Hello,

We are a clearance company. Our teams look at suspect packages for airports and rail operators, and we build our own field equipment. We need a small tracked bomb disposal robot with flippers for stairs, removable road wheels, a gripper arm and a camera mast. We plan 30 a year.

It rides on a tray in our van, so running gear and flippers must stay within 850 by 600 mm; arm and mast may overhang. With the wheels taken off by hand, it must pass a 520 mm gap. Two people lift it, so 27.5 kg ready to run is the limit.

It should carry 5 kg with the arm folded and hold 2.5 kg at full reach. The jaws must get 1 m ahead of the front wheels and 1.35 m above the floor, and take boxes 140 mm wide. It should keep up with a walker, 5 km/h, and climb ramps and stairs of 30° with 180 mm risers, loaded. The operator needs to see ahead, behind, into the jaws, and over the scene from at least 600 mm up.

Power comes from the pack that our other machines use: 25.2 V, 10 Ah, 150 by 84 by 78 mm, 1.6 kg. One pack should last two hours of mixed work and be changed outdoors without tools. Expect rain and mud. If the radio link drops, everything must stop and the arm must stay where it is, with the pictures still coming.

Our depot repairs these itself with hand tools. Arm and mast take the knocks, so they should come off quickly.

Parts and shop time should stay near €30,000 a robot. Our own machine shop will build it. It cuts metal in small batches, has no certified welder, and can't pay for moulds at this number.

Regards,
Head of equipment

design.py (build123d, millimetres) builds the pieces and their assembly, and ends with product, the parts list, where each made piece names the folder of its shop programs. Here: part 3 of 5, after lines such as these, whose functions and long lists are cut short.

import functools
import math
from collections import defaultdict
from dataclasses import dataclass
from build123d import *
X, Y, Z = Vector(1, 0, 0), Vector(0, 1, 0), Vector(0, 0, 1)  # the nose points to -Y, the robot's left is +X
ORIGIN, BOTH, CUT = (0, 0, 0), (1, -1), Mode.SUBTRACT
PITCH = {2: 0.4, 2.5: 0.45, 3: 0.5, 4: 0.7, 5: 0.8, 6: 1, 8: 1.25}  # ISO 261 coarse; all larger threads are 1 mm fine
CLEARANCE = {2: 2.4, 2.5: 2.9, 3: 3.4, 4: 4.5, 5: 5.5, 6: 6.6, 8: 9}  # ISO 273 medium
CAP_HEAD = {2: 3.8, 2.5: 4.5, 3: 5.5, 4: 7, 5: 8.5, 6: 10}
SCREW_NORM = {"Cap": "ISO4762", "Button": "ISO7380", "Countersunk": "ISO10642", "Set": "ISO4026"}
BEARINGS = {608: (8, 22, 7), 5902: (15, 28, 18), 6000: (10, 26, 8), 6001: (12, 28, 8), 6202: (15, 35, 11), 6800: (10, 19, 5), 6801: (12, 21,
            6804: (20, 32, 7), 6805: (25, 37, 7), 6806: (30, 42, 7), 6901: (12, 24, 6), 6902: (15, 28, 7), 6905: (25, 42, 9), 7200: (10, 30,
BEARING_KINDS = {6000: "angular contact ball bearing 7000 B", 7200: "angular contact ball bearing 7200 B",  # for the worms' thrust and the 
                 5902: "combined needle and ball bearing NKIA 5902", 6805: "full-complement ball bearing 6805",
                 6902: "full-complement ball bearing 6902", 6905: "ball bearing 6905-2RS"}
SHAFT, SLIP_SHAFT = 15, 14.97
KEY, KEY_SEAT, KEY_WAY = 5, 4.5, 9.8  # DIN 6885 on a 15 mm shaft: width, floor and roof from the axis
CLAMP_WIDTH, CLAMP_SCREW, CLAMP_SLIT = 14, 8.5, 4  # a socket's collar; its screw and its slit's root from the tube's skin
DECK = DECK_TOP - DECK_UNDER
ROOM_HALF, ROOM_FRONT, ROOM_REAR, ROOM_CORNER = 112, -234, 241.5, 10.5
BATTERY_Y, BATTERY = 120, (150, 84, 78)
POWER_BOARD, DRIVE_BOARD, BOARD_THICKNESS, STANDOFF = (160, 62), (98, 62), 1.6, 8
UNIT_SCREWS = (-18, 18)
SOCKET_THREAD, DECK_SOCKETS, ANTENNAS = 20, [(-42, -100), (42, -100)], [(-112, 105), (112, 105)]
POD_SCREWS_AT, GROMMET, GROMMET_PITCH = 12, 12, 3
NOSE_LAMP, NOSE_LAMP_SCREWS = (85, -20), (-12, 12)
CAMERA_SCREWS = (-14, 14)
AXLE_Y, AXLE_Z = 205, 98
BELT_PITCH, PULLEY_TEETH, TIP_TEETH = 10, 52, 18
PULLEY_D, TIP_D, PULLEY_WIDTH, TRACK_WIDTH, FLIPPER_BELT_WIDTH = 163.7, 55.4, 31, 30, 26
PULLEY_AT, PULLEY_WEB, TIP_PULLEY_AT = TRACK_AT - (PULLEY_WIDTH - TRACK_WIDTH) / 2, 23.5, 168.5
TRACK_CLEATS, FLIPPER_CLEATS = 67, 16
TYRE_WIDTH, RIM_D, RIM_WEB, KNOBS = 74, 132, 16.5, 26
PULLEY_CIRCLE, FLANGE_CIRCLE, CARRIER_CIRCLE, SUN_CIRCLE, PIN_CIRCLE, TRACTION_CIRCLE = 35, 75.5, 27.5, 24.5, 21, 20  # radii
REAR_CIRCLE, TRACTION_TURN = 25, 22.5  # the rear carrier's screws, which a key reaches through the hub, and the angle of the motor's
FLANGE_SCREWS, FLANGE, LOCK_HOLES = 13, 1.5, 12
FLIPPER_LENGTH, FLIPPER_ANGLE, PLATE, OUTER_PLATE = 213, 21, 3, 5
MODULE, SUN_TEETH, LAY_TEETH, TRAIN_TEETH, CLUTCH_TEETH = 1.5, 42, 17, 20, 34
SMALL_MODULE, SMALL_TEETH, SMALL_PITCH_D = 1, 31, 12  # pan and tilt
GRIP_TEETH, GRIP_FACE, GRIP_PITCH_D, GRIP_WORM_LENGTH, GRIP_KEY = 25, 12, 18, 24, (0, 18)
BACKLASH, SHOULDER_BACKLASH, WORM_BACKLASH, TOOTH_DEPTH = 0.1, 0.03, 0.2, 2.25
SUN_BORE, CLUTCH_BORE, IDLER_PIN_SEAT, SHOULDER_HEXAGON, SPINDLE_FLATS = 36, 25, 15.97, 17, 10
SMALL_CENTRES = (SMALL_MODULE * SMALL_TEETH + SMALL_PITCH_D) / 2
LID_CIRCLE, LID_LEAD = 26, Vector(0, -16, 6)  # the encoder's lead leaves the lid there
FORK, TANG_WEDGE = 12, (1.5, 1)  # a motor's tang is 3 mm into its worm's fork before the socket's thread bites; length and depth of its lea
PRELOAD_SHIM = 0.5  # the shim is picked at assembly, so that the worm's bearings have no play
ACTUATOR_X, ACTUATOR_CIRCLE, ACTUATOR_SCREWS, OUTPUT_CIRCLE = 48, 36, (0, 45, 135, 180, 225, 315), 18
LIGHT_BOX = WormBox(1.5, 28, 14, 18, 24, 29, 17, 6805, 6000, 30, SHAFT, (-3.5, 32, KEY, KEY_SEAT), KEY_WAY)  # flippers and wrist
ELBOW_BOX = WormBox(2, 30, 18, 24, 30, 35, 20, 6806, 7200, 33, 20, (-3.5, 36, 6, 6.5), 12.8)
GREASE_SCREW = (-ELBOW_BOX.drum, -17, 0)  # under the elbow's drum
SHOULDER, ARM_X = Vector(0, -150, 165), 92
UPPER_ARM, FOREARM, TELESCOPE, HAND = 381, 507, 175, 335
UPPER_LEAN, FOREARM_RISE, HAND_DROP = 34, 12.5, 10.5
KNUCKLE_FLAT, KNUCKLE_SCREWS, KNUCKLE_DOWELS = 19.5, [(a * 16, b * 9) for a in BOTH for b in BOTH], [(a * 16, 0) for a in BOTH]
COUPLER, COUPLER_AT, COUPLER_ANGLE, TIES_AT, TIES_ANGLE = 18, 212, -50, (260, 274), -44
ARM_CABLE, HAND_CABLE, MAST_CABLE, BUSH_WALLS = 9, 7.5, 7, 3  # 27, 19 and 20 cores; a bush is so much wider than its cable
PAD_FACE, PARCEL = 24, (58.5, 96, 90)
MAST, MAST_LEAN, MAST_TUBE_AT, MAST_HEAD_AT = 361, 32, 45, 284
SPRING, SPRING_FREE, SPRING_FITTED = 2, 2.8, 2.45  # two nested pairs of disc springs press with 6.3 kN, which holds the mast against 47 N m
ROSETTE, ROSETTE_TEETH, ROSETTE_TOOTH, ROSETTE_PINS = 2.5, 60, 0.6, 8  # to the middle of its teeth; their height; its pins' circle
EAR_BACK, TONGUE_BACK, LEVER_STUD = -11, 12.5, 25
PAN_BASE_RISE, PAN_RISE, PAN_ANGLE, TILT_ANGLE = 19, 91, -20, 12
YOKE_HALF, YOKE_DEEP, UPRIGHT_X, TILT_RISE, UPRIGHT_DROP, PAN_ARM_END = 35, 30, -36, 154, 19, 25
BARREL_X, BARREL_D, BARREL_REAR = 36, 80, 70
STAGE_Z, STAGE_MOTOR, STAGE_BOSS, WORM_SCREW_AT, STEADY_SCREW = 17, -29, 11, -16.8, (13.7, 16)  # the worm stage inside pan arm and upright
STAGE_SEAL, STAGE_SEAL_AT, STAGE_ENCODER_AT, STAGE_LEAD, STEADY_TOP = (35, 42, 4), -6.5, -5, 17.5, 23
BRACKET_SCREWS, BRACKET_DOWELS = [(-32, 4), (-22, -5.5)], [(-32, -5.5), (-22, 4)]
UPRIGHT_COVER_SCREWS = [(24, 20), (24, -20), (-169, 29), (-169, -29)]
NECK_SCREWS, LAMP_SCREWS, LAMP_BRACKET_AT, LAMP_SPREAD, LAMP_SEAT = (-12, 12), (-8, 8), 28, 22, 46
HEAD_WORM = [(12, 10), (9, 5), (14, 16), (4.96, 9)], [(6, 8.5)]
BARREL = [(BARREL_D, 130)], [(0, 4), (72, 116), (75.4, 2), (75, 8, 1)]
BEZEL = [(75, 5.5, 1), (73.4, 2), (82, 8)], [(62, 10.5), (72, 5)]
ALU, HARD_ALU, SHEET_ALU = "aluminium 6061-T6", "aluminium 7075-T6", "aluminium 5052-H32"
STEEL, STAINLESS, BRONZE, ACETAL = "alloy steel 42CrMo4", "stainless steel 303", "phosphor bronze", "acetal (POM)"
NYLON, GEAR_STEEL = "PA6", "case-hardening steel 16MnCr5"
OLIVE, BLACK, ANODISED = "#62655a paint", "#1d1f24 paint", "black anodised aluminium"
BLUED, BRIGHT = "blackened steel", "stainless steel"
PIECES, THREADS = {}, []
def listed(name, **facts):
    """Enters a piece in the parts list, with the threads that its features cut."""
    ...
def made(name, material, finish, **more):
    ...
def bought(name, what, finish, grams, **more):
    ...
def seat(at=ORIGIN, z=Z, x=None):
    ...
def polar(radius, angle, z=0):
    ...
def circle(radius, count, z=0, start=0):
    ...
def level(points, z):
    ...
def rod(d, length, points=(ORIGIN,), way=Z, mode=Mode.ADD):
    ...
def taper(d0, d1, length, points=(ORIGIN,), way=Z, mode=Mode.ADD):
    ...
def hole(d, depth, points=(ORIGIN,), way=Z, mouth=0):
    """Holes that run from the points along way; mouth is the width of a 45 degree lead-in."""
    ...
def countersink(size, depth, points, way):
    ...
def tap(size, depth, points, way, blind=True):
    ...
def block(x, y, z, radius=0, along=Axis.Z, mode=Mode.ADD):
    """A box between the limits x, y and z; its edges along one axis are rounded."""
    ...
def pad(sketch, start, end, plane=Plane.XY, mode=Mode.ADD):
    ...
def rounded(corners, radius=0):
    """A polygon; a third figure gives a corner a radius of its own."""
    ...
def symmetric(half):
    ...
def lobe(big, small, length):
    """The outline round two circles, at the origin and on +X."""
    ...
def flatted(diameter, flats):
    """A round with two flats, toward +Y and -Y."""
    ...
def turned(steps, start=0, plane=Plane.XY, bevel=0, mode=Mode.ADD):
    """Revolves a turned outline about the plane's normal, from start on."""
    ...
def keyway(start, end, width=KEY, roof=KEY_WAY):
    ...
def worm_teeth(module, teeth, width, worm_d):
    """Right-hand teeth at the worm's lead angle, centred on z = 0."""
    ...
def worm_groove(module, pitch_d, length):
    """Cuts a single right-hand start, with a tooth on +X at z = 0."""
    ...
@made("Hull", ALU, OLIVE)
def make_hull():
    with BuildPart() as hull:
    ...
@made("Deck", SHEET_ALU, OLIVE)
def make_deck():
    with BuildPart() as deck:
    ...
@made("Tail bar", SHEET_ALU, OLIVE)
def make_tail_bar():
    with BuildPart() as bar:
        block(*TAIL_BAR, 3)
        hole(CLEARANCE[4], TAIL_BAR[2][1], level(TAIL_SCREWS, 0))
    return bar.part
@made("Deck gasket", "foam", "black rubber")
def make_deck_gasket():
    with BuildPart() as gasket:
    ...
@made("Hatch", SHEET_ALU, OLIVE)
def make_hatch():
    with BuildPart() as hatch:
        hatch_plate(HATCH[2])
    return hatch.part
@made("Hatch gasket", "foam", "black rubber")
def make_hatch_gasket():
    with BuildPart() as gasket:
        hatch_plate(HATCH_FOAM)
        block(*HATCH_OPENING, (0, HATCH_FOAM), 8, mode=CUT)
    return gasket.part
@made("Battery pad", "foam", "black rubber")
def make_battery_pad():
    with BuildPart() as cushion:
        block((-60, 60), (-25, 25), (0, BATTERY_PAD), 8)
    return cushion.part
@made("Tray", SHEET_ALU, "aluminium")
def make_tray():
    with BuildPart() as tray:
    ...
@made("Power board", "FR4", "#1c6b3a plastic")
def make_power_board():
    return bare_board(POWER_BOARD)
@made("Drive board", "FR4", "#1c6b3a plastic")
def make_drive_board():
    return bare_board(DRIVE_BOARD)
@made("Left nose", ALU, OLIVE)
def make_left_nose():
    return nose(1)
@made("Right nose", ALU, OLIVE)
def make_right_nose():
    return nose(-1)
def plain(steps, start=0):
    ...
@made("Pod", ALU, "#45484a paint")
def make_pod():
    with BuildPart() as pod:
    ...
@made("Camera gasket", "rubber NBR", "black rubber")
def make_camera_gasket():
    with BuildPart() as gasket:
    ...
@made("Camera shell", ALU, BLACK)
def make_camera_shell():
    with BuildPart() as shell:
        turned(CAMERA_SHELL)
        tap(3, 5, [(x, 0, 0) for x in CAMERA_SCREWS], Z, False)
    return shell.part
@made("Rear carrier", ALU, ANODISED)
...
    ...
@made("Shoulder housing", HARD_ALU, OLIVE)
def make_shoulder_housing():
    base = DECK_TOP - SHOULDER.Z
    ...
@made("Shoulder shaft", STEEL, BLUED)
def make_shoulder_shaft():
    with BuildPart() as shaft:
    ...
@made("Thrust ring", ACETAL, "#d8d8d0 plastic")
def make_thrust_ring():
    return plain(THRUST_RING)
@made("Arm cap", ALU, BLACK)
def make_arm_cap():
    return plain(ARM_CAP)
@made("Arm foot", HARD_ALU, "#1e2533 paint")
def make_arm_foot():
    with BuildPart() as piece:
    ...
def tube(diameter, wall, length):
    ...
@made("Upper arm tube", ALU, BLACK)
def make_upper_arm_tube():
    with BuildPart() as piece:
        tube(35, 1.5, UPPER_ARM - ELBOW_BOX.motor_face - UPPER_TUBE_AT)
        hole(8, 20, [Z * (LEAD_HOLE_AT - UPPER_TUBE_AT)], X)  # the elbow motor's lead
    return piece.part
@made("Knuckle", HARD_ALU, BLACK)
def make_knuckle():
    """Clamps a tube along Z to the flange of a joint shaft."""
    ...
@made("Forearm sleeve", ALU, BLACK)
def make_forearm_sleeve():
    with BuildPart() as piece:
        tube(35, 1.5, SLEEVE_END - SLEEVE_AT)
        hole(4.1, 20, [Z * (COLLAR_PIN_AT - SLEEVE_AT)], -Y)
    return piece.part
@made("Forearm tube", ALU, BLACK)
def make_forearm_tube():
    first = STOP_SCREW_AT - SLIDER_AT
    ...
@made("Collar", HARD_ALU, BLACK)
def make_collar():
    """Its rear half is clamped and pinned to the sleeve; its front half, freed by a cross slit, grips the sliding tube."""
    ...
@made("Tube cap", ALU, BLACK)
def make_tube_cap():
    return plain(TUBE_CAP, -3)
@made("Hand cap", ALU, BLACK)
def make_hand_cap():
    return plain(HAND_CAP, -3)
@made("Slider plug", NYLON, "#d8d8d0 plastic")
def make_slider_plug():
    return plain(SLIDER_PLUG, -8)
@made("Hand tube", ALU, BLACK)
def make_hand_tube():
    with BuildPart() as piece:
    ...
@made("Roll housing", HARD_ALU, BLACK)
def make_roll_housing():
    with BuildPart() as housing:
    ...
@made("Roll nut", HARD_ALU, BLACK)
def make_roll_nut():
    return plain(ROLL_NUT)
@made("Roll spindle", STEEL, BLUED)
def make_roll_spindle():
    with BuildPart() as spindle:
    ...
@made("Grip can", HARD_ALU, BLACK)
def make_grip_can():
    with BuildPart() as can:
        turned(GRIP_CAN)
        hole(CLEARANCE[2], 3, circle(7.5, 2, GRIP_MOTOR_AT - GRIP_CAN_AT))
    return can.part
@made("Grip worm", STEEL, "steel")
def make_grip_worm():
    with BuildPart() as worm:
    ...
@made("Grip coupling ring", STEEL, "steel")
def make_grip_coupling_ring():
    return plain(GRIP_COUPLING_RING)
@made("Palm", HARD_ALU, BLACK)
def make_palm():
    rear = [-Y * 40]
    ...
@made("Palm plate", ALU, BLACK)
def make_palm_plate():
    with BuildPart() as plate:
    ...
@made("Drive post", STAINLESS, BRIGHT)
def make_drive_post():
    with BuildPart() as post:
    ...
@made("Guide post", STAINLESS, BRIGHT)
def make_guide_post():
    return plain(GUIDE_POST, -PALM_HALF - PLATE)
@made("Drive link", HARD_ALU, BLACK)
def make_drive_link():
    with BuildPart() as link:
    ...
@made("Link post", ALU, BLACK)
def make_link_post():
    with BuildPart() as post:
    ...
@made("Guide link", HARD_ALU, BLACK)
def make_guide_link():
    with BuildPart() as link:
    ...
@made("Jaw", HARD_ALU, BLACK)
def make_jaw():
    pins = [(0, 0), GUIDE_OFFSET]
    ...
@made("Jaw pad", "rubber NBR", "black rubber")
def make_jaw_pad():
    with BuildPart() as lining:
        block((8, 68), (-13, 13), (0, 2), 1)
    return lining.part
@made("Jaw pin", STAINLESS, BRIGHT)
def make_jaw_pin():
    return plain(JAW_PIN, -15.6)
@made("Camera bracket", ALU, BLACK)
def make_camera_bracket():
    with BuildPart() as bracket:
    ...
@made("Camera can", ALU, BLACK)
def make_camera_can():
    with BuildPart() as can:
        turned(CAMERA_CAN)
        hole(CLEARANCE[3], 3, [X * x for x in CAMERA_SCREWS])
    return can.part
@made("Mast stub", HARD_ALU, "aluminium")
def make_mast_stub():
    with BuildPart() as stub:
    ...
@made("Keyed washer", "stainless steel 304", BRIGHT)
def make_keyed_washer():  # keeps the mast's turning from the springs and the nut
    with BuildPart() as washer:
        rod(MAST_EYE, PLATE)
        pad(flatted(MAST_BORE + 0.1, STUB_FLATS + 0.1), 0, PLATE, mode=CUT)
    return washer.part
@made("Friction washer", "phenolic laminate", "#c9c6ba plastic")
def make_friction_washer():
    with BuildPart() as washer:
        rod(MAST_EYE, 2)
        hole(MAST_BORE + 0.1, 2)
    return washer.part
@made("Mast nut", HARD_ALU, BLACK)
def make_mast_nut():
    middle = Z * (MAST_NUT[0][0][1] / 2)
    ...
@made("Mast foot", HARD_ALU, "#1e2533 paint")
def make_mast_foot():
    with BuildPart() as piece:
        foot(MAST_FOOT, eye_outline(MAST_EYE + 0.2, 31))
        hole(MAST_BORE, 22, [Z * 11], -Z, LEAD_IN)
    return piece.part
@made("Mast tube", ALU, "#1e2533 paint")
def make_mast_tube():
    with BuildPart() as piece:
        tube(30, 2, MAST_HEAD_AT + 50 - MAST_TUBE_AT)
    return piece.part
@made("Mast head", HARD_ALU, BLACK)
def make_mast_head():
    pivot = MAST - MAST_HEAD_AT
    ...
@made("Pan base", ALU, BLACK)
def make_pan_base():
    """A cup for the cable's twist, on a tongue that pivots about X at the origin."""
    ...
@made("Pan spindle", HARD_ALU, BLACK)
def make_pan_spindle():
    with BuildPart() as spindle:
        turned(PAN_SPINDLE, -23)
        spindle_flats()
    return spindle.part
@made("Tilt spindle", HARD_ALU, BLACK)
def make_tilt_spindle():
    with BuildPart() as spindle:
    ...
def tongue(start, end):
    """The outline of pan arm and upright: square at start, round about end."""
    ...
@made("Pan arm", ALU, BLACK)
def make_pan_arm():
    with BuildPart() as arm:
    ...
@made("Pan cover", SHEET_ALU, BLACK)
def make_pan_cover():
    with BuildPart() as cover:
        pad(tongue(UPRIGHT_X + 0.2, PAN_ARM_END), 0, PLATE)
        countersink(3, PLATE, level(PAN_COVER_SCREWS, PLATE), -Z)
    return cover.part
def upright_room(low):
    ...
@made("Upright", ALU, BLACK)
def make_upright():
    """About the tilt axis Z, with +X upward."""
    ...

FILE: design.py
@made("Upright cover", ALU, BLACK)
def make_upright_cover():
    low = -TILT_RISE - UPRIGHT_DROP
    with BuildPart() as cover:
        pad(tongue(low, 0), 0, 9)
        chamfer(cover.edges().group_by(Axis.Z)[-1], 2)
        pad(upright_room(low), 0, 6.5, mode=CUT)
        countersink(3, 9, level(UPRIGHT_COVER_SCREWS, 9), -Z)
    return cover.part


@made("Motor bracket", ALU, "aluminium")
def make_motor_bracket():
    axis = Vector(STAGE_MOTOR, SMALL_CENTRES, STAGE_Z)
    with BuildPart() as bracket:
        block((UPRIGHT_X + 0.5, -18.5), (-9, 8.5), (12, 18))
        block((STAGE_MOTOR, STAGE_MOTOR + 3), (8.5, 32), (9, 25))
        hole(10, 3, [axis], X)
        hole(CLEARANCE[2], 3, [axis + Y * y for y in (-7.5, 7.5)], X)
        hole(CLEARANCE[3], 6, level(BRACKET_SCREWS, 12))
        hole(3, 6, level(BRACKET_DOWELS, 12))
    return bracket.part


@made("Worm steady", BRONZE, "bronze")
def make_worm_steady():  # bears the tip of a head worm
    with BuildPart() as steady:
        block((10.5, 17), (13, 25.5), (3, STEADY_TOP), 2)
        hole(5, 6.5, [(10.5, SMALL_CENTRES, STAGE_Z)], X)
        hole(CLEARANCE[3], STEADY_TOP, [(*STEADY_SCREW, 3)])
    return steady.part


@made("Head wheel", BRONZE, "bronze")
def make_head_wheel():
    """It has no hub, which leaves the leads room to bend over it."""
    with BuildPart() as wheel:
        worm_teeth(SMALL_MODULE, SMALL_TEETH, 8, SMALL_PITCH_D)
        pad(flatted(12, SPINDLE_FLATS), -4, 4, mode=CUT)
    return wheel.part


@made("Head worm", STEEL, "steel")
def make_head_worm():
    with BuildPart() as worm:
        turned(HEAD_WORM, -23, bevel=TOOTH_DEPTH * SMALL_MODULE)
        worm_groove(SMALL_MODULE, SMALL_PITCH_D, 15)
        tap(3, 3.6, [(0, 6, WORM_SCREW_AT)], -Y, False)
    return worm.part


@made("Barrel", ALU, BLACK)
def make_barrel():
    with BuildPart() as barrel:
        turned(BARREL, -BARREL_REAR)
        tap(4, 4.5, [(-BARREL_D / 2, 0, z) for z in NECK_SCREWS], X, False)
        hole(7, 5, [-X * (BARREL_D / 2)], X)
        tap(4, 4.5, [(0, BARREL_D / 2, LAMP_BRACKET_AT + z) for z in LAMP_SCREWS], -Y, False)
        hole(7, 5, [(0, BARREL_D / 2, -20)], -Y)
        countersink(3, 4, [(x, 0, -BARREL_REAR) for x in CAMERA_SCREWS], Z)
    return barrel.part


@made("Bezel", ALU, BLACK)
def make_bezel():
    return plain(BEZEL, -7.5)


@made("Lamp bracket", ALU, BLACK)
def make_lamp_bracket():
    with BuildPart() as bracket:
        pad(rounded(symmetric([(12, 30), (12, 41, 2.6), (30, 41), (30, LAMP_SEAT)])), -15, 15)
        hole(BARREL_D, 30, [-Z * 15])
        hole(CLEARANCE[4], 8, [(0, LAMP_SEAT, z) for z in LAMP_SCREWS], -Y)
        hole(CLEARANCE[4], 5, [(s * LAMP_SPREAD, LAMP_SEAT, z) for s in BOTH for z in LAMP_SCREWS], -Y)
    return bracket.part


# Standard parts

@functools.cache
def make_screw(kind, size, length):
    top = {"Cap": size, "Button": 0.55 * size}.get(kind, 0)
    with BuildPart() as screw:
        rod(size, length, way=-Z)
        chamfer(screw.edges().sort_by(Axis.Z)[0], 0.12 * size)
        if kind == "Cap":
            rod(CAP_HEAD[size], top)
        elif kind == "Button":
            rod(1.9 * size, 0.2 * size)
            taper(1.9 * size, 0.9 * size, 0.35 * size, [Z * (0.2 * size)])
        elif kind == "Countersunk":
            taper(2.24 * size, size, 0.62 * size, way=-Z)
        with BuildSketch(Plane.XY.offset(top)):
            RegularPolygon(size * {"Cap": 0.45, "Set": 0.29}.get(kind, 0.36), 6)
        extrude(amount=-0.45 * size, mode=CUT)
    return screw.part


@functools.cache
def make_ring(bore, outside, width):
    with BuildPart() as ring:
        rod(outside, width)
        hole(bore, width)
    return ring.part


@functools.cache
def make_circlip(bore, outside, width):
    with BuildPart() as clip:
        add(make_ring(bore, outside, width))
        block((0, outside), (-bore / 8, bore / 8), (0, width), mode=CUT)
    return clip.part


def make_inner_ring(number):
    bore, outside, width = BEARINGS[number]
    return make_ring(bore, bore + 0.32 * (outside - bore), width)


@functools.cache
def make_outer_ring(number):
    """With its balls and seals, which lie a little below the faces."""
    bore, outside, width = BEARINGS[number]
    with BuildPart() as ring:
        rod(outside, width)
        hole(bore + 0.32 * (outside - bore) + 0.1, width)
        hole(outside - 0.3 * (outside - bore), 0.3, [ORIGIN, Z * (width - 0.3)])
    return ring.part


@functools.cache
def make_key(width, length):
    with BuildPart() as key:
        with BuildSketch(Plane.YZ):
            SlotOverall(length, width, rotation=90)
        extrude(amount=width)
    return key.part


@functools.cache
def make_dowel(diameter, length):
    return plain(([(diameter, length)], []))


@listed("E-clip", bought="DIN6799 5")
def make_e_clip():
    with BuildPart() as clip:
        add(make_ring(5, 11, 0.7))
        block((0, 6), (-2.05, 2.05), (0, 0.7), mode=CUT)
    return clip.part


@listed("Standoff", bought="STANDOFF M3x8")
def make_standoff():
    return make_ring(3, 4.2, STANDOFF)


QUARTER_TURN = "sealed captive quarter-turn fastener with folding bail"


@bought("Stud receptacle", QUARTER_TURN, BRIGHT, 3)
def make_stud_receptacle():
    return plain(([(8.08, DECK), (10, 9)], [(5, 10)]), -DECK)


@bought("Hatch stud", QUARTER_TURN, BLUED, 4)
def make_hatch_stud():
    """Its bail folds up to turn it and to lift the hatch."""
    with BuildPart() as stud:
        turned(([(5, 13), (11, 3)], []), -13)
        with BuildSketch(Plane.XY.offset(1)):
            with Locations((0, 6)):
                RectangleRounded(15, 15, 5)
                RectangleRounded(11.4, 11.4, 3.2, mode=CUT)
        extrude(amount=1.8)
    return stud.part


@bought("Index plunger", "sprung index plunger M8 with knob, pin 5 x 5", "black plastic", 9)
def make_index_plunger():
    return plain(([(4.96, 5), (8, 7.5, PITCH[8]), (10, 6), (14, 9)], []), -12.5)


@bought("Disc spring", f"disc spring DIN 2093 A 35.5, free height {SPRING_FREE}", BLUED, 11, material="spring steel")
def make_disc_spring():  # as the nut squeezes it
    with BuildPart() as spring:
        revolve(Plane.XZ * rounded([(9.15, 0), (17.75, SPRING_FITTED - SPRING), (17.75, SPRING_FITTED), (9.15, SPRING)]), Axis.Z)
    return spring.part


@bought("Rosette", "serrated locking plate 28 x 8.2 with 60 face teeth, hardened stainless steel", BRIGHT, 10)
def make_rosette():
    """Its back lies on z = 0, and a tooth on +X."""
    root, crest, half = ROSETTE - ROSETTE_TOOTH / 2, ROSETTE + ROSETTE_TOOTH / 2, math.tan(math.pi / ROSETTE_TEETH)
    with BuildPart() as gap:
        for radius in (10, 15):
            with BuildSketch(Plane.YZ.offset(radius)):
                add(rounded([(0, root), (radius * half, crest), (-radius * half, crest)]))
        loft(ruled=True)
    with BuildPart() as plate:
        rod(28, crest - 0.05)
        hole(21, crest, [Z * (root - 0.05)])
        with PolarLocations(0, ROSETTE_TEETH, 180 / ROSETTE_TEETH):
            add(gap.part, mode=CUT)
        hole(8.2, root)
        hole(3, root, circle(ROSETTE_PINS, 3))
    return plate.part


@bought("Spring pin 3x8", "slotted spring pin ISO 8752 3x8", "steel", 0.3, material="spring steel", flexible=True)
def make_spring_pin():  # oversize until it is driven in
    with BuildPart() as pin:
        tube(3.04, 0.6, 8)
        block((0, 2), (-0.2, 0.2), (0, 8), mode=CUT)
    return pin.part


@bought("Needle bearing", "drawn cup needle bearing HK 1612", "steel", 12)
def make_needle_bearing():  # the cup is oversize until it is pressed in
    return make_ring(16.03, 22.04, 12)


@bought("Shaft bush", "wrapped PTFE-lined bush ISO 3547 15x17x10", "steel", 4)
def make_shaft_bush():
    return make_ring(15.05, 17, 10)


@bought("Worm bush", "wrapped PTFE-lined bush ISO 3547 7x9x5", "steel", 1)
def make_worm_bush():
    return make_ring(7.04, 9, 5)


THRUST_BEARING = "thrust ball bearing F7-15M 7x15x5"


@bought("Thrust bearing race", THRUST_BEARING, "steel", 2.8)
def make_thrust_bearing_race():  # with the balls
    return make_ring(7, 14.8, 3.5)


@bought("Thrust bearing seat", THRUST_BEARING, "steel", 1.5)
def make_thrust_bearing_seat():
    return make_ring(7.2, 15, 1.5)


def hollow_wheel(box):
    """A worm wheel on a hollow shaft with a DIN 6885 keyway."""
    with BuildPart() as wheel:
        turned(([(box.hub, 14), (box.hub + 3, box.face + 2), (box.hub, 7)], [(box.bore, box.face + 23)]), -box.hub_end - 7)
        worm_teeth(box.module, box.teeth, box.face, box.pitch_d)
        hole(box.bore, box.face + 2, [-Z * (box.face / 2 + 1)])
        keyway(-box.hub_end - 7, box.hub_end, box.key[2], box.key_roof)
    return wheel.part


@bought("Worm wheel", "throated worm wheel, module 1.5, 28 teeth, spun CuSn12Ni rim on a steel hollow shaft 25 x 15", "bronze", 195)
def make_worm_wheel():
    return hollow_wheel(LIGHT_BOX)


@bought("Elbow wheel", "throated worm wheel, module 2, 30 teeth, spun CuSn12Ni rim on a steel hollow shaft 30 x 20", "bronze", 450)
def make_elbow_wheel():
    return hollow_wheel(ELBOW_BOX)


@bought("Grip wheel", "throated worm wheel, module 1.5, 25 teeth, spun CuSn12Ni, bore 15 with DIN 6885 keyway", "bronze", 105)
def make_grip_wheel():
    with BuildPart() as wheel:
        turned(([(23, 20)], [(SHAFT, 20)]), -10)
        worm_teeth(MODULE, GRIP_TEETH, GRIP_FACE, GRIP_PITCH_D)
        hole(SHAFT, GRIP_FACE, [-Z * (GRIP_FACE / 2)])
        keyway(-10, 10)
    return wheel.part


@bought("Socket nut", "panel nut M20x1", "brass", 4)
def make_socket_nut():
    return plain(([(24, 3)], [(SOCKET_THREAD, 3, 1)]))


@bought("Antenna nut", "panel nut M6", "brass", 2)
def make_antenna_nut():
    return plain(([(10, 5)], [(6, 5, 1)]))


@bought("Nose grommet", "split sealing grommet 12 x 4 for three 2 mm leads", "black rubber", 0.5, material="rubber EPDM")
def make_nose_grommet():
    with BuildPart() as grommet:
        rod(GROMMET, 4)
        hole(2, 4, [X * lane * GROMMET_PITCH for lane in (-1, 0, 1)])
    return grommet.part


@listed("Gland", bought="cable gland M12x1, low form", finish="black plastic", grams=6)
def make_gland():
    return plain(([(12, 5, 1), (15, 3), (12.5, 5)], [(MAST_CABLE, 13)]), -5)


# Bought units

MOTORS = {  # diameter, length, pilot, bolt circle radius, screws, screw size, shaft, its length, across its flats, their length, grams
    "Traction": ("flat outer-rotor brushless planetary gear motor 24 V 250 W, 10.5 N m at 190 rpm, with spring brake and encoder", 68, 100, 28, TRACTION_CIRCLE, 4, 4, 12, 15, 8, 10.5, 1100),
    "Joint": ("planetary gear motor 24 V 50 W, 5.2 N m at 60 rpm, with spring brake and encoder", 30, 130, 14, 9.5, 4, 2.5, 8, 14.5, 4, 12.5, 410),
    "Flipper": ("planetary gear motor 24 V 50 W, 2.1 N m at 160 rpm, with encoder", 30, 110, 14, 9.5, 2, 2.5, 8, 14.5, 4, 12.5, 360),
    "Wrist": ("planetary gear motor 24 V 22 W, 3 N m at 47 rpm, with spring brake and encoder", 25, 94, 14, 9.5, 2, 2.5, 8, 14.5, 4, 12.5, 205),
    "Roll": ("planetary gear motor 24 V 10 W, 3 N m at 16 rpm, with spring brake and encoder", 26, 70, 14, 9.5, 4, 2.5, 8, 14.5, 4, 9, 165),
    "Grip": ("planetary gear motor 24 V 12 W, 1.5 N m at 50 rpm, with encoder", 22, 74, 10, 7.5, 2, 2, 6, 14.5, 4, 12, 125),
    "Head": ("planetary gear motor 24 V 5 W, 0.13 N m at 235 rpm, with encoder", 22, 42, 10, 7.5, 2, 2, 6, 14, 4, 6, 85),
    "Pod": ("planetary gear motor 24 V 2 W, 0.3 N m at 30 rpm, with encoder", 16, 40, 7, 5.5, 2, 2, 4, 10.5, 3, 5, 40),
}
TRACTION_STACK = [(56, 22), (68, 38), (62, 40)]  # brake with encoder; flat motor, 0.6 N m at 3,800 rpm; two planetary stages, 20:1
TRACTION_LEAD, TRACTION_SOCKET = -14, 31  # its socket, from the gear's face and from the axis


def motor_screws(kind, z, first=0):
    radius, count = MOTORS[kind][4:6]
    return circle(radius, count, z, first)

@functools.cache
def make_motor(kind):
    _, diameter, length, pilot, radius, count, size, shaft, *_ = MOTORS[kind]
    THREADS.clear()
    with BuildPart() as case:
        body = TRACTION_STACK if kind == "Traction" else [(diameter - 1, length / 2), (diameter, length / 2)]
        turned(([*body, (pilot - 0.05, 2)], []), -length)
        hole(shaft + 0.05, 14, [Z * 2], -Z)
        if kind == "Traction":  # the keyed socket for its lead
            hole(12, 6, [polar(TRACTION_SOCKET, -TRACTION_TURN, TRACTION_LEAD)], -polar(1, -TRACTION_TURN))
        else:
            pad(rounded(symmetric([(5, -2), (4, 2)])), -length, 4 - length, mode=CUT)
        tap(size, 2.4 * size, circle(radius, count), -Z, False)
    PIECES[f"{kind} motor"]["threads"] = list(THREADS)
    return case.part


@functools.cache
def make_motor_shaft(kind):
    diameter, length, flats, flat_length, _ = MOTORS[kind][-5:]
    with BuildPart() as shaft:
        rod(diameter, length + 12, [-Z * 12])
        flat, (run, drop) = flats / 2 - 0.03, TANG_WEDGE
        tip = [(flat, length)] if kind == "Head" else [(flat, length - run), (flat - drop, length)]
        for side in BOTH:
            pad(rounded([(side * y, z) for y, z in [(7, length - flat_length), (flat, length - flat_length), *tip, (7, length)]]), -7, 7, Plane.YZ, CUT)
    return shaft.part


ACTUATOR = "strain wave actuator size 20, 160:1, 24 V 100 W, 64 N m and 120 at peak, with spring brake, encoder and CAN driver"


@bought("Shoulder actuator", ACTUATOR, ANODISED, 830)
def make_shoulder_actuator():
    with BuildPart() as case:
        turned(([(63.9, 3), (80, 63)], [(50.1, 10)]), -3)
        tap(4, 12, round_actuator(0), Z, False)
        block((30, 44), (-7, 7), (44, 58))  # keyed sockets
    return case.part


@bought("Shoulder actuator output", ACTUATOR, "steel", 130)
def make_shoulder_actuator_output():
    with BuildPart() as flange:
        turned(([(50, 10)], [(24, 3)]), -3)
        tap(5, 9, circle(OUTPUT_CIRCLE, 8, -3), Z, False)
    return flange.part


def along_belt(big, small, length, count, shift=0):
    """Places at even steps round a belt's pitch line, from its rear end on; each one's +X points outward."""
    wrap = math.acos((big - small) / length)
    rear, run = big * (math.pi - wrap), length * math.sin(wrap)
    half = rear + run + small * wrap
    places = []
    for k in range(count):
        s = 2 * half * (k + shift) / count
        side, s = (1, s) if s <= half else (-1, 2 * half - s)
        angle = math.degrees(math.pi - s / big if s < rear else wrap - max(0, s - rear - run) / small)
        share = min(max((s - rear) / run, 0), 1)
        places.append(Pos(X * (length * share) + polar(big + (small - big) * share, side * angle)) * Rot(0, 0, side * angle))
    return places


def belt(small_teeth, length, teeth, width, cleats, cleat_height, shift=0):
    big, small = (n * BELT_PITCH / (2 * math.pi) for n in (PULLEY_TEETH, small_teeth))
    with BuildPart() as band:
        with BuildSketch():
            add(lobe(big + 1.5, small + 1.5, length))
            add(lobe(big - 0.9, small - 0.9, length), mode=CUT)
            with Locations(*along_belt(big, small, length, teeth, shift)):
                add(rounded([(0, -2.95), (0, 2.95), (-3.4, 1.75), (-3.4, -1.75)]))  # DIN 7721 T10: 2.5 high, 5.3 at the root
            with Locations(*along_belt(big, small, length, cleats)):
                add(rounded([(0.5, -3), (1.5 + cleat_height, -1.8), (1.5 + cleat_height, 1.8), (0.5, 3)]))
        extrude(amount=width)
        with BuildSketch(Plane.XY.offset(width / 2)):  # guide rib
            add(lobe(big, small, length))
            add(lobe(big - 4.7, small - 4.7, length), mode=CUT)
        extrude(amount=2.7, both=True)
    return band.part


@bought("Track", "polyurethane timing belt 30 T10-1340 with guide rib and cleats", "#d6d3bb plastic", 230, material="TPU")
def make_track():
    return belt(PULLEY_TEETH, 2 * AXLE_Y, 134, TRACK_WIDTH, TRACK_CLEATS, 3.7)


@bought("Flipper belt", "polyurethane timing belt 26 T10-790 with guide rib and cleats", "#ddd7b8 plastic", 102, material="TPU")
def make_flipper_belt():
    return belt(TIP_TEETH, FLIPPER_LENGTH, 79, FLIPPER_BELT_WIDTH, FLIPPER_CLEATS, 2.5, 0.5)


KNOB_ROWS = [(0, 97.8, 11, 0, 0), (13, 97.4, 10, 4, 0.5), (25, 96, 10, 12, 0), (32.5, 92, 8, 35, 0.5)]  # off the middle, radius, width, lean, stagger


@bought("Tyre", "knobby tyre 196 x 74 for a 132 rim, with foam insert", "#2b2b2c rubber", 420, material="rubber NR")
def make_tyre():
    half = TYRE_WIDTH / 2
    with BuildPart() as knob_pattern:
        for offset, radius, width, lean, stagger in KNOB_ROWS:
            for side in BOTH if offset else (1,):
                with Locations(Rot(0, 0, 360 * stagger / KNOBS) * Pos(radius, 0, half + side * offset) * Rot(0, -side * lean, 0)):
                    Box(8, 10, width, align=(Align.MAX, Align.CENTER, Align.CENTER))
    with BuildPart() as tyre:
        section = [(RIM_D / 2, 0), (91, 0, 12), (93.8, half, 200), (91, TYRE_WIDTH, 12), (RIM_D / 2, TYRE_WIDTH)]
        revolve(Plane.XZ.rotated((0, 0, 3.5)) * rounded(section), Axis.Z)
        with PolarLocations(0, KNOBS):
            add(knob_pattern.part)
    return tyre.part


@bought("Clutch hub", "friction torque limiter 45 N m: keyed hub with lining", "steel", 105)
def make_clutch_hub():
    with BuildPart() as hub:
        turned(([(46, 6), (24.95, 12), (24, 5.4, 1)], [(15, 23.4)]), -6)
        keyway(-6, 17.4)
        tap(4, 14, [(23, 0, -3)], -X, False)
    return hub.part


@bought("Clutch nut", "friction torque limiter 45 N m: nut with disc springs and lining", "steel", 38)
def make_clutch_nut():
    return plain(([(42, 5.4)], [(24, 5.4, 1)]))


ENCODER, SLIP_RING = "absolute magnetic ring encoder {} x {}, 3.3 V", "through-bore slip ring 26 x 12, 6 ways 2 A"
CAMERA, SPOT_LAMP = "colour board camera 12 V 2 W with infrared ring", "LED spot lamp 12 V 3 W"


@bought("Encoder", ENCODER.format(34, 15), "#1c6b3a plastic", 8)
def make_encoder():
    return make_ring(24.2, 33.9, 5)


@bought("Encoder ring", ENCODER.format(34, 15), "steel", 9)
def make_encoder_ring():
    return make_ring(15, 24, 5)


@bought("Shoulder encoder", ENCODER.format(30, 20), "#1c6b3a plastic", 4)
def make_shoulder_encoder():
    return make_ring(24.2, 29.9, 5)


@bought("Shoulder encoder ring", ENCODER.format(30, 20), "steel", 5)
def make_shoulder_encoder_ring():
    return make_ring(20, 24, 5)


@bought("Small encoder", ENCODER.format(26, 12), "#1c6b3a plastic", 4)
def make_small_encoder():
    return make_ring(18.2, 25.9, 4.8)


@bought("Small encoder ring", ENCODER.format(26, 12), "steel", 5)
def make_small_encoder_ring():
    return make_ring(12.03, 18, 4.8)


@bought("Slip ring", SLIP_RING, "black plastic", 12)
def make_slip_ring():
    return make_ring(17.1, 25.9, 16)


@bought("Slip ring rotor", SLIP_RING, "brass", 6)
def make_slip_ring_rotor():
    return make_ring(12.03, 17, 16)


@bought("Camera", CAMERA, "black plastic", 22)
def make_camera():
    with BuildPart() as camera:
        turned(([(36.8, 13), (16, 3.5)], [(0, 15), (10, 1.5)]))
    return camera.part


@bought("Infrared ring", CAMERA, "#e6e2d6 plastic", 3)
def make_infrared_ring():
    with BuildPart() as ring:
        add(make_ring(26, 28, 0.6))
        rod(4.6, 3.4, circle(13.5, 12))
    return ring.part


@bought("Camera glass", "glass window 39 x 2", "clear", 6, material="glass")
def make_camera_glass():
    return plain(([(39, 2)], []))


@bought("Zoom camera", "zoom block camera 12 V 4 W", "black plastic", 260)
def make_zoom_camera():
    with BuildPart() as camera:
        block((-24, 24), (-25, 25), (0, 100), 5)
        turned(([(44, 24)], [(0, 20), (34, 4)]), 100)
        tap(3, 8, [X * x for x in CAMERA_SCREWS], Z, False)
    return camera.part


@bought("Barrel glass", "glass window 70 x 3", "clear", 29, material="glass")
def make_barrel_glass():
    return plain(([(70, 3)], []))


@bought("Head lamp", SPOT_LAMP, BLACK, 70)
def make_head_lamp():
    with BuildPart() as lamp:
        turned(([(32, 56), (37, 14)], [(0, 65), (26, 5)]), -30)
        block((-6, 6), (-17, -10), (-14, 14))
        tap(4, 7, [(0, -17, z) for z in LAMP_SCREWS], Y, False)
    return lamp.part


@bought("Head lamp lens", SPOT_LAMP, "#f3e9d2 plastic", 5)
def make_head_lamp_lens():
    return plain(([(26, 3)], []), 35)


@bought("Nose lamp", "sealed LED lamp 12 V 2 W, 33 x 20", "black plastic", 9)
def make_nose_lamp():
    with BuildPart() as lamp:
        block((-16.7, 16.7), (-10.2, 10.2), (0, 3.5), 10)
        rod(5, 5.5, circle(5.2, 4, 0, 45))
        hole(CLEARANCE[3], 4, [X * x for x in NOSE_LAMP_SCREWS])
    return lamp.part


@bought("Battery", "lithium-ion battery pack 25.2 V 10 Ah, 60 A at peak, with protection board and thermistor", "#27456e plastic", 1600)
def make_battery():
    with BuildPart() as pack:
        block((-BATTERY[0] / 2, BATTERY[0] / 2), (-BATTERY[1] / 2, BATTERY[1] / 2), (0, BATTERY[2]), ROOM_CORNER)
        block((52, 64), (-BATTERY[1] / 2 - 6, 0), (56, 68))  # its lead, with an XT60 plug, leaves here
    return pack.part


def module_case(width, length, height):
    with BuildPart() as case:
        block((-width / 2, width / 2), (-length / 2, length / 2), (-height, 0), 3)
        block((-width / 2 + 6, width / 2 - 6), (-length / 2 - 3, length / 2 + 3), (-height + 4, -height + 12))  # keyed sockets
        tap(3, 6, [Y * y for y in UNIT_SCREWS], -Z, False)
    return case.part


@bought("Traction controller", "brushless motor controller 24 V 20 A with brake output, CAN", "aluminium", 90)
def make_traction_controller():
    return module_case(34, 56, 24)


@bought("Radio modem", "radio modem 12 V 2 W", "aluminium", 70)
def make_radio_modem():
    return module_case(40, 56, 18)


@bought("Video transmitter", "video transmitter 12 V 5 W with four-way switch", "aluminium", 80)
def make_video_transmitter():
    return module_case(40, 56, 20)


@bought("Control computer", "embedded computer 12 V 4 W with CAN and watchdog", "aluminium", 110)
def make_control_computer():
    return module_case(66, 56, 24)


@bought("Socket", "sealed keyed panel socket M20x1, 30 poles 3 A", BLUED, 24)
def make_socket():
    return plain(([(SOCKET_THREAD, 8, 1), (24, 3), (18, 6)], [(0, 8), (14, 9)]), -8)


@bought("Plug", "sealed keyed cable plug, 30 poles 3 A, for cables of 7 to 9 mm", "black plastic", 20)
def make_plug():
    return plain(([(14, 9), (19, 10), (13, 6)], []))


@bought("Camera plug", "sealed keyed cable plug for the M8 accessory socket, 4 poles", "black plastic", 12)
def make_camera_plug():
    return plain(([(11, 9), (16, 12), (9, 6)], []))


CHARGING = "sealed charging socket M16x1, 2 poles 10 A, with captive cap"


@bought("Charging socket", CHARGING, BLUED, 16)
def make_charging_socket():
    return plain(([(16, 8, 1), (20, 3), (15, 6)], [(0, 8), (9, 9)]), -8)


@bought("Charging cap", CHARGING, "black rubber", 2)
def make_charging_cap():
    return plain(([(19, 7.5)], [(15, 5.5)]), 3.5)


@bought("Breather", "membrane vent plug M12x1", "black plastic", 3)
def make_breather():
    with BuildPart() as vent:
        turned(([(12, 7, 1), (17, 6)], [(6, 10)]), -7)
        for way in (X, Y, -X, -Y):
            hole(2.4, 3, [way * 6 + Z * 3], way)
    return vent.part


@bought("Cable coupler", "sealed keyed cable coupler, 30 poles 3 A, for 9 mm cable", BRIGHT, 32)
def make_cable_coupler():
    half = [(13, 6), (COUPLER, 8), (COUPLER - 1.5, 2)]
    return plain(([*half, (COUPLER, 12), *half[::-1]], []), -22)


@bought("Main switch", "sealed latching stop switch M16x1, 24 V 3 A", "black plastic", 20)
def make_main_switch():
    return plain(([(16, 12, 1), (22, 4), (17, 8)], []), -12)


@bought("Camera socket", "sealed accessory socket M8, 4 poles", "#b5372c paint", 8)
def make_camera_socket():
    return plain(([(8, 4.5, 1.25), (17, 13)], [(0, 8.5), (11, 9)]), -4.5)


@bought("Antenna", "whip antenna with sealed M6 foot", "black rubber", 12)
def make_antenna():
    return plain(([(6, 9, 1), (10, 7), (3, 76)], []), -9)


def tie_round(lead):
    """Round a 35 mm tube and what lies on it toward +X."""
    with BuildPart() as tie:
        pad(lobe(18.7, lead / 2 + 1.2, 17.5 + lead / 2), -2.4, 2.4)
        pad(lobe(17.5, lead / 2, 17.5 + lead / 2), -2.4, 2.4, mode=CUT)
    return tie.part


@bought("Cable tie", "cable tie 4.8 x 200", "black plastic", 1, material="PA6", flexible=True)
def make_cable_tie():
    return tie_round(ARM_CABLE)


@bought("Coupler tie", "cable tie 4.8 x 250", "black plastic", 1, material="PA6", flexible=True)
def make_coupler_tie():
    return tie_round(COUPLER)


@bought("Cable strap", "hook-and-loop cable strap 16 x 150", "black plastic", 3, material="fabric")
def make_cable_strap():
    """One turn round the mast's cable, which runs along Z; the rest hangs in a loop."""
    hanging = Plane((9.2, 0, -6), x_dir=(1, 0, -1.7), z_dir=-Y)
    with BuildPart() as strap:
        Cylinder(MAST_CABLE / 2 + 2, 20)
        pad(lobe(5, 13, 34), -8, 8, hanging)
        pad(lobe(2.5, 10.5, 34), -8, 8, hanging, mode=CUT)
        Cylinder(MAST_CABLE / 2, 20, mode=CUT)
    return strap.part


@bought("Collar knob", "lobed clamping knob with screw M5x16", "black plastic", 14)
def make_collar_knob():
    with BuildPart() as knob:
        turned(([(5, 16, PITCH[5]), (8.5, 9), (26, 13)], []), -16)
        hole(8, 22, circle(15, 6))
    return knob.part


def hand_lever(size, stud, hub):
    with BuildPart() as lever:
        turned(([(size, stud, PITCH[size]), (size + 4, hub - 12), (size + 8, 12)], []), -stud)
        pad(rounded([(0, hub - 9), (62, hub + 8, 2), (62, hub + 14, 2), (0, hub - 1)]), -4, 4, Plane.XZ)
    return lever.part


@bought("Elbow lever", "adjustable clamping lever with screw M6x16", "black plastic", 35)
def make_elbow_lever():
    return hand_lever(6, 16, 22)


@bought("Head lever", f"adjustable clamping lever with screw M8x{LEVER_STUD}", "#a9adb3 paint", 60)
def make_head_lever():
    return hand_lever(8, LEVER_STUD, 30)


@listed("Parcel", bought="dummy charge", finish="#3a3c3d plastic", grams=400, prop=True)
def make_parcel():
    with BuildPart() as parcel:
        block((-PARCEL[0] / 2, PARCEL[0] / 2), (0, PARCEL[1]), (-PARCEL[2], 0), 2)
        block((-8, 8), (PARCEL[1], PARCEL[1] + 8), (-66, -52), 2)
    return parcel.part


# Assembly: every copy's place, body, joins and step
# "glue" is epoxy on tubes and windows, retaining compound on pins and rings, and thread locker on fine threads.
# "press" also stands for the transition fits of bearings and keys, drawn at nominal size, and for latched plugs, clinched receptacles and lipped cable bushes
# Screws take thread locker, except those of clamps; noses, shoulder housing, carriers, tube sockets and covers are bedded in flange sealant

PLACES, BODIES, SPOT = defaultdict(list), defaultdict(list, hull=[]), {}
JOINS, JOINTS, COUPLES, DRIVES, LOOPS, STOPS, CABLES = [], [], [], [], [], [], []


def point(frame, at=ORIGIN):
    return (frame * Pos(Vector(at))).position


def heading(frame, way):
    return point(frame, way) - frame.position


def join(a, b, how):
    JOINS.append([a, b, how])


def hinge(name, on, moves, frame, span=None, **more):
    """A hinge about the frame's Z."""
    JOINTS.append({"name": name, "type": "hinge", "on": on, "moves": moves, "at": list(frame.position), "axis": list(heading(frame, Z)),
                   **({"range": list(span)} if span else {}), **more})


def couple(follows, drive, follower, driver, **more):
    COUPLES.append({"follows": follows, "drive": drive, "between": [follower, driver], **more})


def drive(joint, motor, rated, peak, speed, **more):
    """At the joint. A worm set, with its lead angle of 4.8 degrees, passes on 48% of the work. The drivers' current limits set the peaks."""
    DRIVES.append({"joint": joint, "by": list(motor), "rated": rated, "peak": peak, "speed": speed, **more})


def bearing_of(frame, target):
    """The angle about the frame's Z at which a point lies."""
    seen = point(frame.inverse(), target)
    return math.degrees(math.atan2(seen.Y, seen.X))


def meshed(gear, teeth, centre, mate_teeth):
    """The place of a spur gear at centre whose teeth fall between those of the gear that stands at a given place."""
    angle = bearing_of(gear, centre)
    return seat(centre, heading(gear, Z), heading(gear, polar(1, angle + 180 + (angle * teeth + 180) / mate_teeth)))


def wormed(wheel, teeth, centre, way):
    """The place of a worm at centre, along way, whose thread falls between its wheel's teeth."""
    angle = bearing_of(wheel, centre)
    sense = way.dot(heading(wheel, polar(1, angle + 90)))
    return seat(centre, way, -heading(wheel, polar(1, angle))) * Rot(0, 0, sense * (teeth * angle - 180))

class Bench:
    """A sub-assembly. Places and ways are given in its frame, or as a Location in the robot's."""

    def __init__(self, name, body, frame=Location()):
        self.name, self.body, self.frame, self.steps = name, body, frame, []

    def copy(self, piece, at=ORIGIN, z=Z, x=None, body=None):
        place = at if isinstance(at, Location) else self.frame * seat(at, z, x)
        PLACES[piece].append(place)
        name = f"{piece}-{len(PLACES[piece])}"
        SPOT[name] = place
        BODIES[body or self.body].append(name)
        return name

    def step(self, names, way, travel=60, **more):
        self.steps.append({"put": list(names), **({"in_place": way} if isinstance(way, str) else {"from": list(heading(self.frame, way)), "travel": travel}), **more})
        return names

    def put(self, piece, at=ORIGIN, z=Z, x=None, body=None, way=None, travel=60, **joins):
        name = self.copy(piece, at, z, x, body)
        self.step([name], way or z, travel)
        for how, other in joins.items():
            join(name, other, how)
        return name

    def take(self, bench, way, travel=80, **more):
        self.steps.append({"group": bench.name, "steps": bench.steps})
        self.step(["@" + bench.name], way, travel, **more)

    def screws(self, kind, size, length, points, z=Z, body=None):
        piece = f"{kind} screw M{size}x{length}"
        PIECES[piece] = {"bought": f"{SCREW_NORM[kind]} M{size}x{length}", "finish": BRIGHT}
        return self.step([self.copy(piece, self.frame * Location(Plane(Vector(p), z_dir=z)), body=body) for p in points], z, length + 5)

    def dowels(self, diameter, length, points, z, hardened=False, **joins):
        piece = f"Dowel {diameter}x{length}"
        PIECES[piece] = {"bought": f"hardened dowel pin ISO 8734 {diameter}x{length}", "material": "bearing steel 100Cr6", "finish": "steel"} if hardened else {"bought": f"ISO2338 {diameter}x{length}"}
        return [self.put(piece, p, z, **joins) for p in points]

    def key(self, shaft, middle, length, width=KEY, floor=KEY_SEAT):
        piece = f"Key {width}x{length}"
        PIECES[piece] = {"bought": f"parallel key DIN 6885 A {width}x{width}x{length}", "material": "steel C45", "finish": "steel"}
        self.put(piece, SPOT[shaft] * Pos(floor, 0, middle), way=heading(self.frame.inverse() * SPOT[shaft], X), travel=20, press=shaft)

    def ring(self, kind, sizes, at, z=Z, **more):
        text = "x".join(map(str, sizes))
        what, material, finish = {"Seal": ("radial shaft seal NBR", "rubber NBR", "black rubber"), "Circlip": ("circlip", "spring steel", BLUED),
                                  "Shim": ("shim ring DIN 988", "spring steel", "steel"), "Cable bush": ("sealing cable bush", "rubber EPDM", "black rubber"),
                                  "Sealing washer": ("sealing washer", NYLON, "black plastic")}[kind]
        PIECES[f"{kind} {text}"] = {"bought": f"{what} {text}", "material": material, "finish": finish, **({"flexible": True} if kind == "Circlip" else {})}
        return self.put(f"{kind} {text}", at, z, **more)

    def bearing(self, number, at, z=Z, inner=None, outer=None, way=None, on=None, into=None):
        """Both rings; inner and outer name their bodies, on and into what they are pressed to."""
        what = "{} {}x{}x{}".format(BEARING_KINDS[number], *BEARINGS[number]) if number in BEARING_KINDS else f"BEARING {number}"
        rings = []
        for ring, body, mate in (("inner", inner, on), ("outer", outer, into)):
            PIECES[f"Bearing {number} {ring}"] = {"bought": what, "material": "bearing steel 100Cr6", "finish": "steel"}
            rings.append(self.copy(f"Bearing {number} {ring}", at, z, body=body))
            if mate:
                join(rings[-1], mate, "press")
        return self.step(rings, way or z, 80)

    def motor(self, kind, at, z, rotor, coupling, wall, screw_length, x=None, head="Cap", travel=60):
        """A gearmotor screwed to a wall, with its shaft's flats turned like the coupling's slot."""
        what, _, _, _, radius, count, size, *_, grams = MOTORS[kind]
        PIECES.setdefault(f"{kind} motor", {"bought": what, "finish": "steel", "grams": grams})
        PIECES.setdefault(f"{kind} motor shaft", {"bought": what, "finish": "steel", "material": "steel C45"})
        case = self.copy(f"{kind} motor", at, z, x)
        shaft = self.copy(f"{kind} motor shaft", seat(SPOT[case].position, heading(SPOT[case], Z), heading(coupling, X)), body=rotor)
        self.step([case, shaft], -z, travel)
        self.screws(head, size, screw_length, [point(seat(at, z, x), p) for p in circle(radius, count, wall)], z)
        return case, shaft

    def end_cap(self, at, z=Z, body=None):
        self.put("End cap", at, z, body=body)
        self.screws("Countersunk", 6, 12, [Vector(at) + z * 5], z, body)

    def encoder(self, piece, at, turning, way, into, on=None, lift=0):
        """A ring encoder about Z: its reader is glued into a seat, and its ring turns with the named body."""
        reader, ring = self.step([self.copy(piece, Vector(at) + Z * lift), self.copy(f"{piece} ring", at, body=turning)], way)
        join(reader, into, "glue")
        if on:
            join(ring, on, "glue")
        return ring

    def clamp(self, cup, pipe, tube_d, mouth):
        """Draws a socket's slit collar shut on its tube."""
        join(cup, pipe, "clamp")
        self.within(mouth).screws("Cap", 5, 16, [(8, tube_d / 2 + CLAMP_SCREW, -CLAMP_WIDTH / 2)], X)

    def within(self, frame, body=None):
        """The same sub-assembly, seen from another frame."""
        other = Bench(self.name, body or self.body, frame)
        other.steps = self.steps
        return other


def camera_unit(name, body, frame, lead=0):
    """lead is the size of a cable that is sealed in the shell's own base."""
    unit = Bench(name, body, frame)
    shell = unit.put("Camera shell")
    if lead:
        unit.ring("Cable bush", (lead, 7, 5), ORIGIN, way=-Z, press=shell)
    camera, diodes = unit.step([unit.copy("Camera", Z * 5), unit.copy("Infrared ring", Z * 18)], Z)
    join(diodes, camera, "glue")
    join(camera, shell, "glue")
    unit.put("Camera glass", Z * 22, glue=shell)
    return unit


def gearbox(joint, frame, wheel_place, carrier, driven, motor):
    """A worm gearbox with its motor; the wheel turns with the named joint."""
    elbow, in_hull = joint == "elbow", carrier == "hull"
    size, hand = (ELBOW_BOX, -1) if elbow else (LIGHT_BOX, 1)
    rotor, along, axis, top = f"{joint} worm", X * hand, -Y * size.centres, Z * size.hub_end
    worm_place = wormed(wheel_place, size.teeth, point(frame, axis), heading(frame, along))
    box = Bench(f"{joint} gearbox", carrier, frame)
    case = box.put("Elbow housing" if elbow else "Worm housing")
    box.bearing(size.worm_bearing, axis - along * size.thrust_face, along, inner=rotor, into=case)
    box.bearing(size.hub_bearing, -top, inner=driven, into=case)
    wheel = box.put("Elbow wheel" if elbow else "Worm wheel", wheel_place, body=driven)
    box.ring("Seal", (size.hub, size.hub + 7, 4), -top - Z * 6, way=-Z, press=case)
    spindle = Bench(rotor, rotor, frame)  # the near bearing is pressed on outside the case, with the worm's tip on the anvil
    worm = spindle.put("Elbow worm" if elbow else "Worm", worm_place, way=along)
    spindle.bearing(size.worm_bearing, axis + along * (size.thrust_face - size.journal), along, outer=carrier, on=worm, into=case)
    box.take(spindle, along, lead=math.pi * size.module, at=list(worm_place.position))
    box.put("Coupling ring", axis + along * (size.thrust_face + 0.5), along, body=rotor, glue=worm)
    box.ring("Shim", (25 if elbow else 20, size.worm_seat, PRELOAD_SHIM), axis + along * size.thrust_face, along)

    lid = Bench(f"{joint} lid", carrier, frame)
    cover = lid.put("Elbow lid" if elbow else "Gearbox cover" if in_hull else "Gearbox lid", top)
    if not in_hull:
        lid.ring("Seal", (20, 26, 4), top + Z * 6, press=cover)
        lid.ring("Cable bush", (2, 4, 4), top + LID_LEAD, press=cover)
        lid.encoder("Encoder", top, driven, -Z, cover, lift=1)
    lid.bearing(size.hub_bearing, top - Z * 7, inner=driven, way=-Z, into=cover)

    def close(bench):
        bench.take(lid, Z)
        if elbow:
            for at, way in round_elbow(size.drum):
                bench.screws("Countersunk", 3, 8, [at], way)
        else:
            bench.screws("Button", 3, 12 if in_hull else 16, circle(LID_CIRCLE, 3, size.hub_end + (7 if in_hull else 10), 90))

    if not in_hull:
        close(box)
    if elbow:
        box.screws("Button", 4, 6, [GREASE_SCREW], -X)
    power = Bench(f"{joint} motor", carrier, frame)
    cup = power.put("Motor socket" if in_hull else f"{joint.title()} socket", axis + along * (size.thrust_face + PRELOAD_SHIM), along, -Z * hand, glue=case)
    parts = power.motor(motor, axis + along * size.motor_face, -along, rotor, worm_place, 3, 8, Z)
    box.take(power, along)
    hinge(rotor, carrier, rotor, worm_place)
    couple(rotor, joint, worm, wheel, ratio=-hand * size.teeth)
    return box, cup, parts, close


def pulley_set(bench):
    """A track pulley with both its flanges, from the inner side onto a hub."""
    pulley = bench.put("Pulley", Z * PULLEY_AT, way=-Z)
    bench.screws("Button", 4, 10, circle(PULLEY_CIRCLE, 4, PULLEY_AT + PULLEY_WEB), -Z)
    for face, side in ((PULLEY_AT, -1), (PULLEY_AT + PULLEY_WIDTH, 1)):
        bench.put("Pulley flange", Z * face, Z * side)
        bench.screws("Button", 3, 8, circle(FLANGE_CIRCLE, FLANGE_SCREWS, face + side * FLANGE), Z * side)
    return pulley


def road_wheel(bench, name, station):
    wheel = Bench(name, bench.body, bench.frame)
    rim = wheel.put("Rim", Z * station)
    tyre = wheel.put("Tyre", seat(point(bench.frame, Z * station), heading(bench.frame, Z), -Z), glue=rim, travel=90)
    bench.take(wheel, Z)
    bench.put("Wheel nut", Z * (station + RIM_WEB + 5))
    bench.put("Index plunger", (PIN_CIRCLE, 0, station + RIM_WEB + 13))
    return tyre


UP_ARM = Vector(0, math.sin(math.radians(UPPER_LEAN)), math.cos(math.radians(UPPER_LEAN)))
UP_MAST = Vector(0, math.sin(math.radians(MAST_LEAN)), math.cos(math.radians(MAST_LEAN)))
ALONG_FLIPPER, ALONG_FOREARM, ALONG_HAND = (Vector(0, -math.cos(math.radians(a)), math.sin(math.radians(a))) for a in (FLIPPER_ANGLE, FOREARM_RISE, -HAND_DROP))
FRONT_AXIS = Vector(0, -AXLE_Y, AXLE_Z)
UPPER_FRAME = seat(SHOULDER - X * ARM_X, UP_ARM, X)
ELBOW_FRAME = seat(point(UPPER_FRAME, (0, -ELBOW_BOX.centres, UPPER_ARM)), X, UP_ARM)
FORE_FRAME = seat(ELBOW_FRAME.position - X * (ELBOW_BOX.output_face + KNUCKLE_FLAT), ALONG_FOREARM, X)
WRIST_FRAME = seat(point(FORE_FRAME, (0, -LIGHT_BOX.centres, FOREARM)), -X, -ALONG_FOREARM)
HAND_FRAME = seat(WRIST_FRAME.position + X * (LIGHT_BOX.output_face + KNUCKLE_FLAT), ALONG_HAND, X)
GRIP_FRAME = HAND_FRAME * seat(Z * HAND, Y, -X)
MAST_FRAME = seat(SHOULDER + X * ARM_X, UP_MAST, X)
STUB_FRAME = seat(SHOULDER, X, Y)
LEVEL_FRAME = seat(point(MAST_FRAME, Z * MAST))
PAN_FRAME = LEVEL_FRAME * Pos(0, 0, PAN_RISE) * Rot(0, 0, PAN_ANGLE)
TILT_FRAME = PAN_FRAME * seat((UPRIGHT_X, 0, TILT_RISE), -X, Z)
BARREL_FRAME = PAN_FRAME * Pos(BARREL_X, 0, TILT_RISE) * Rot(90 + TILT_ANGLE, 0, 0)
STRAP_FRAME = Pos(23, 42, 255)  # on the mast's cable
SIDES = {"left": 1, "right": -1}
WHEELS = []
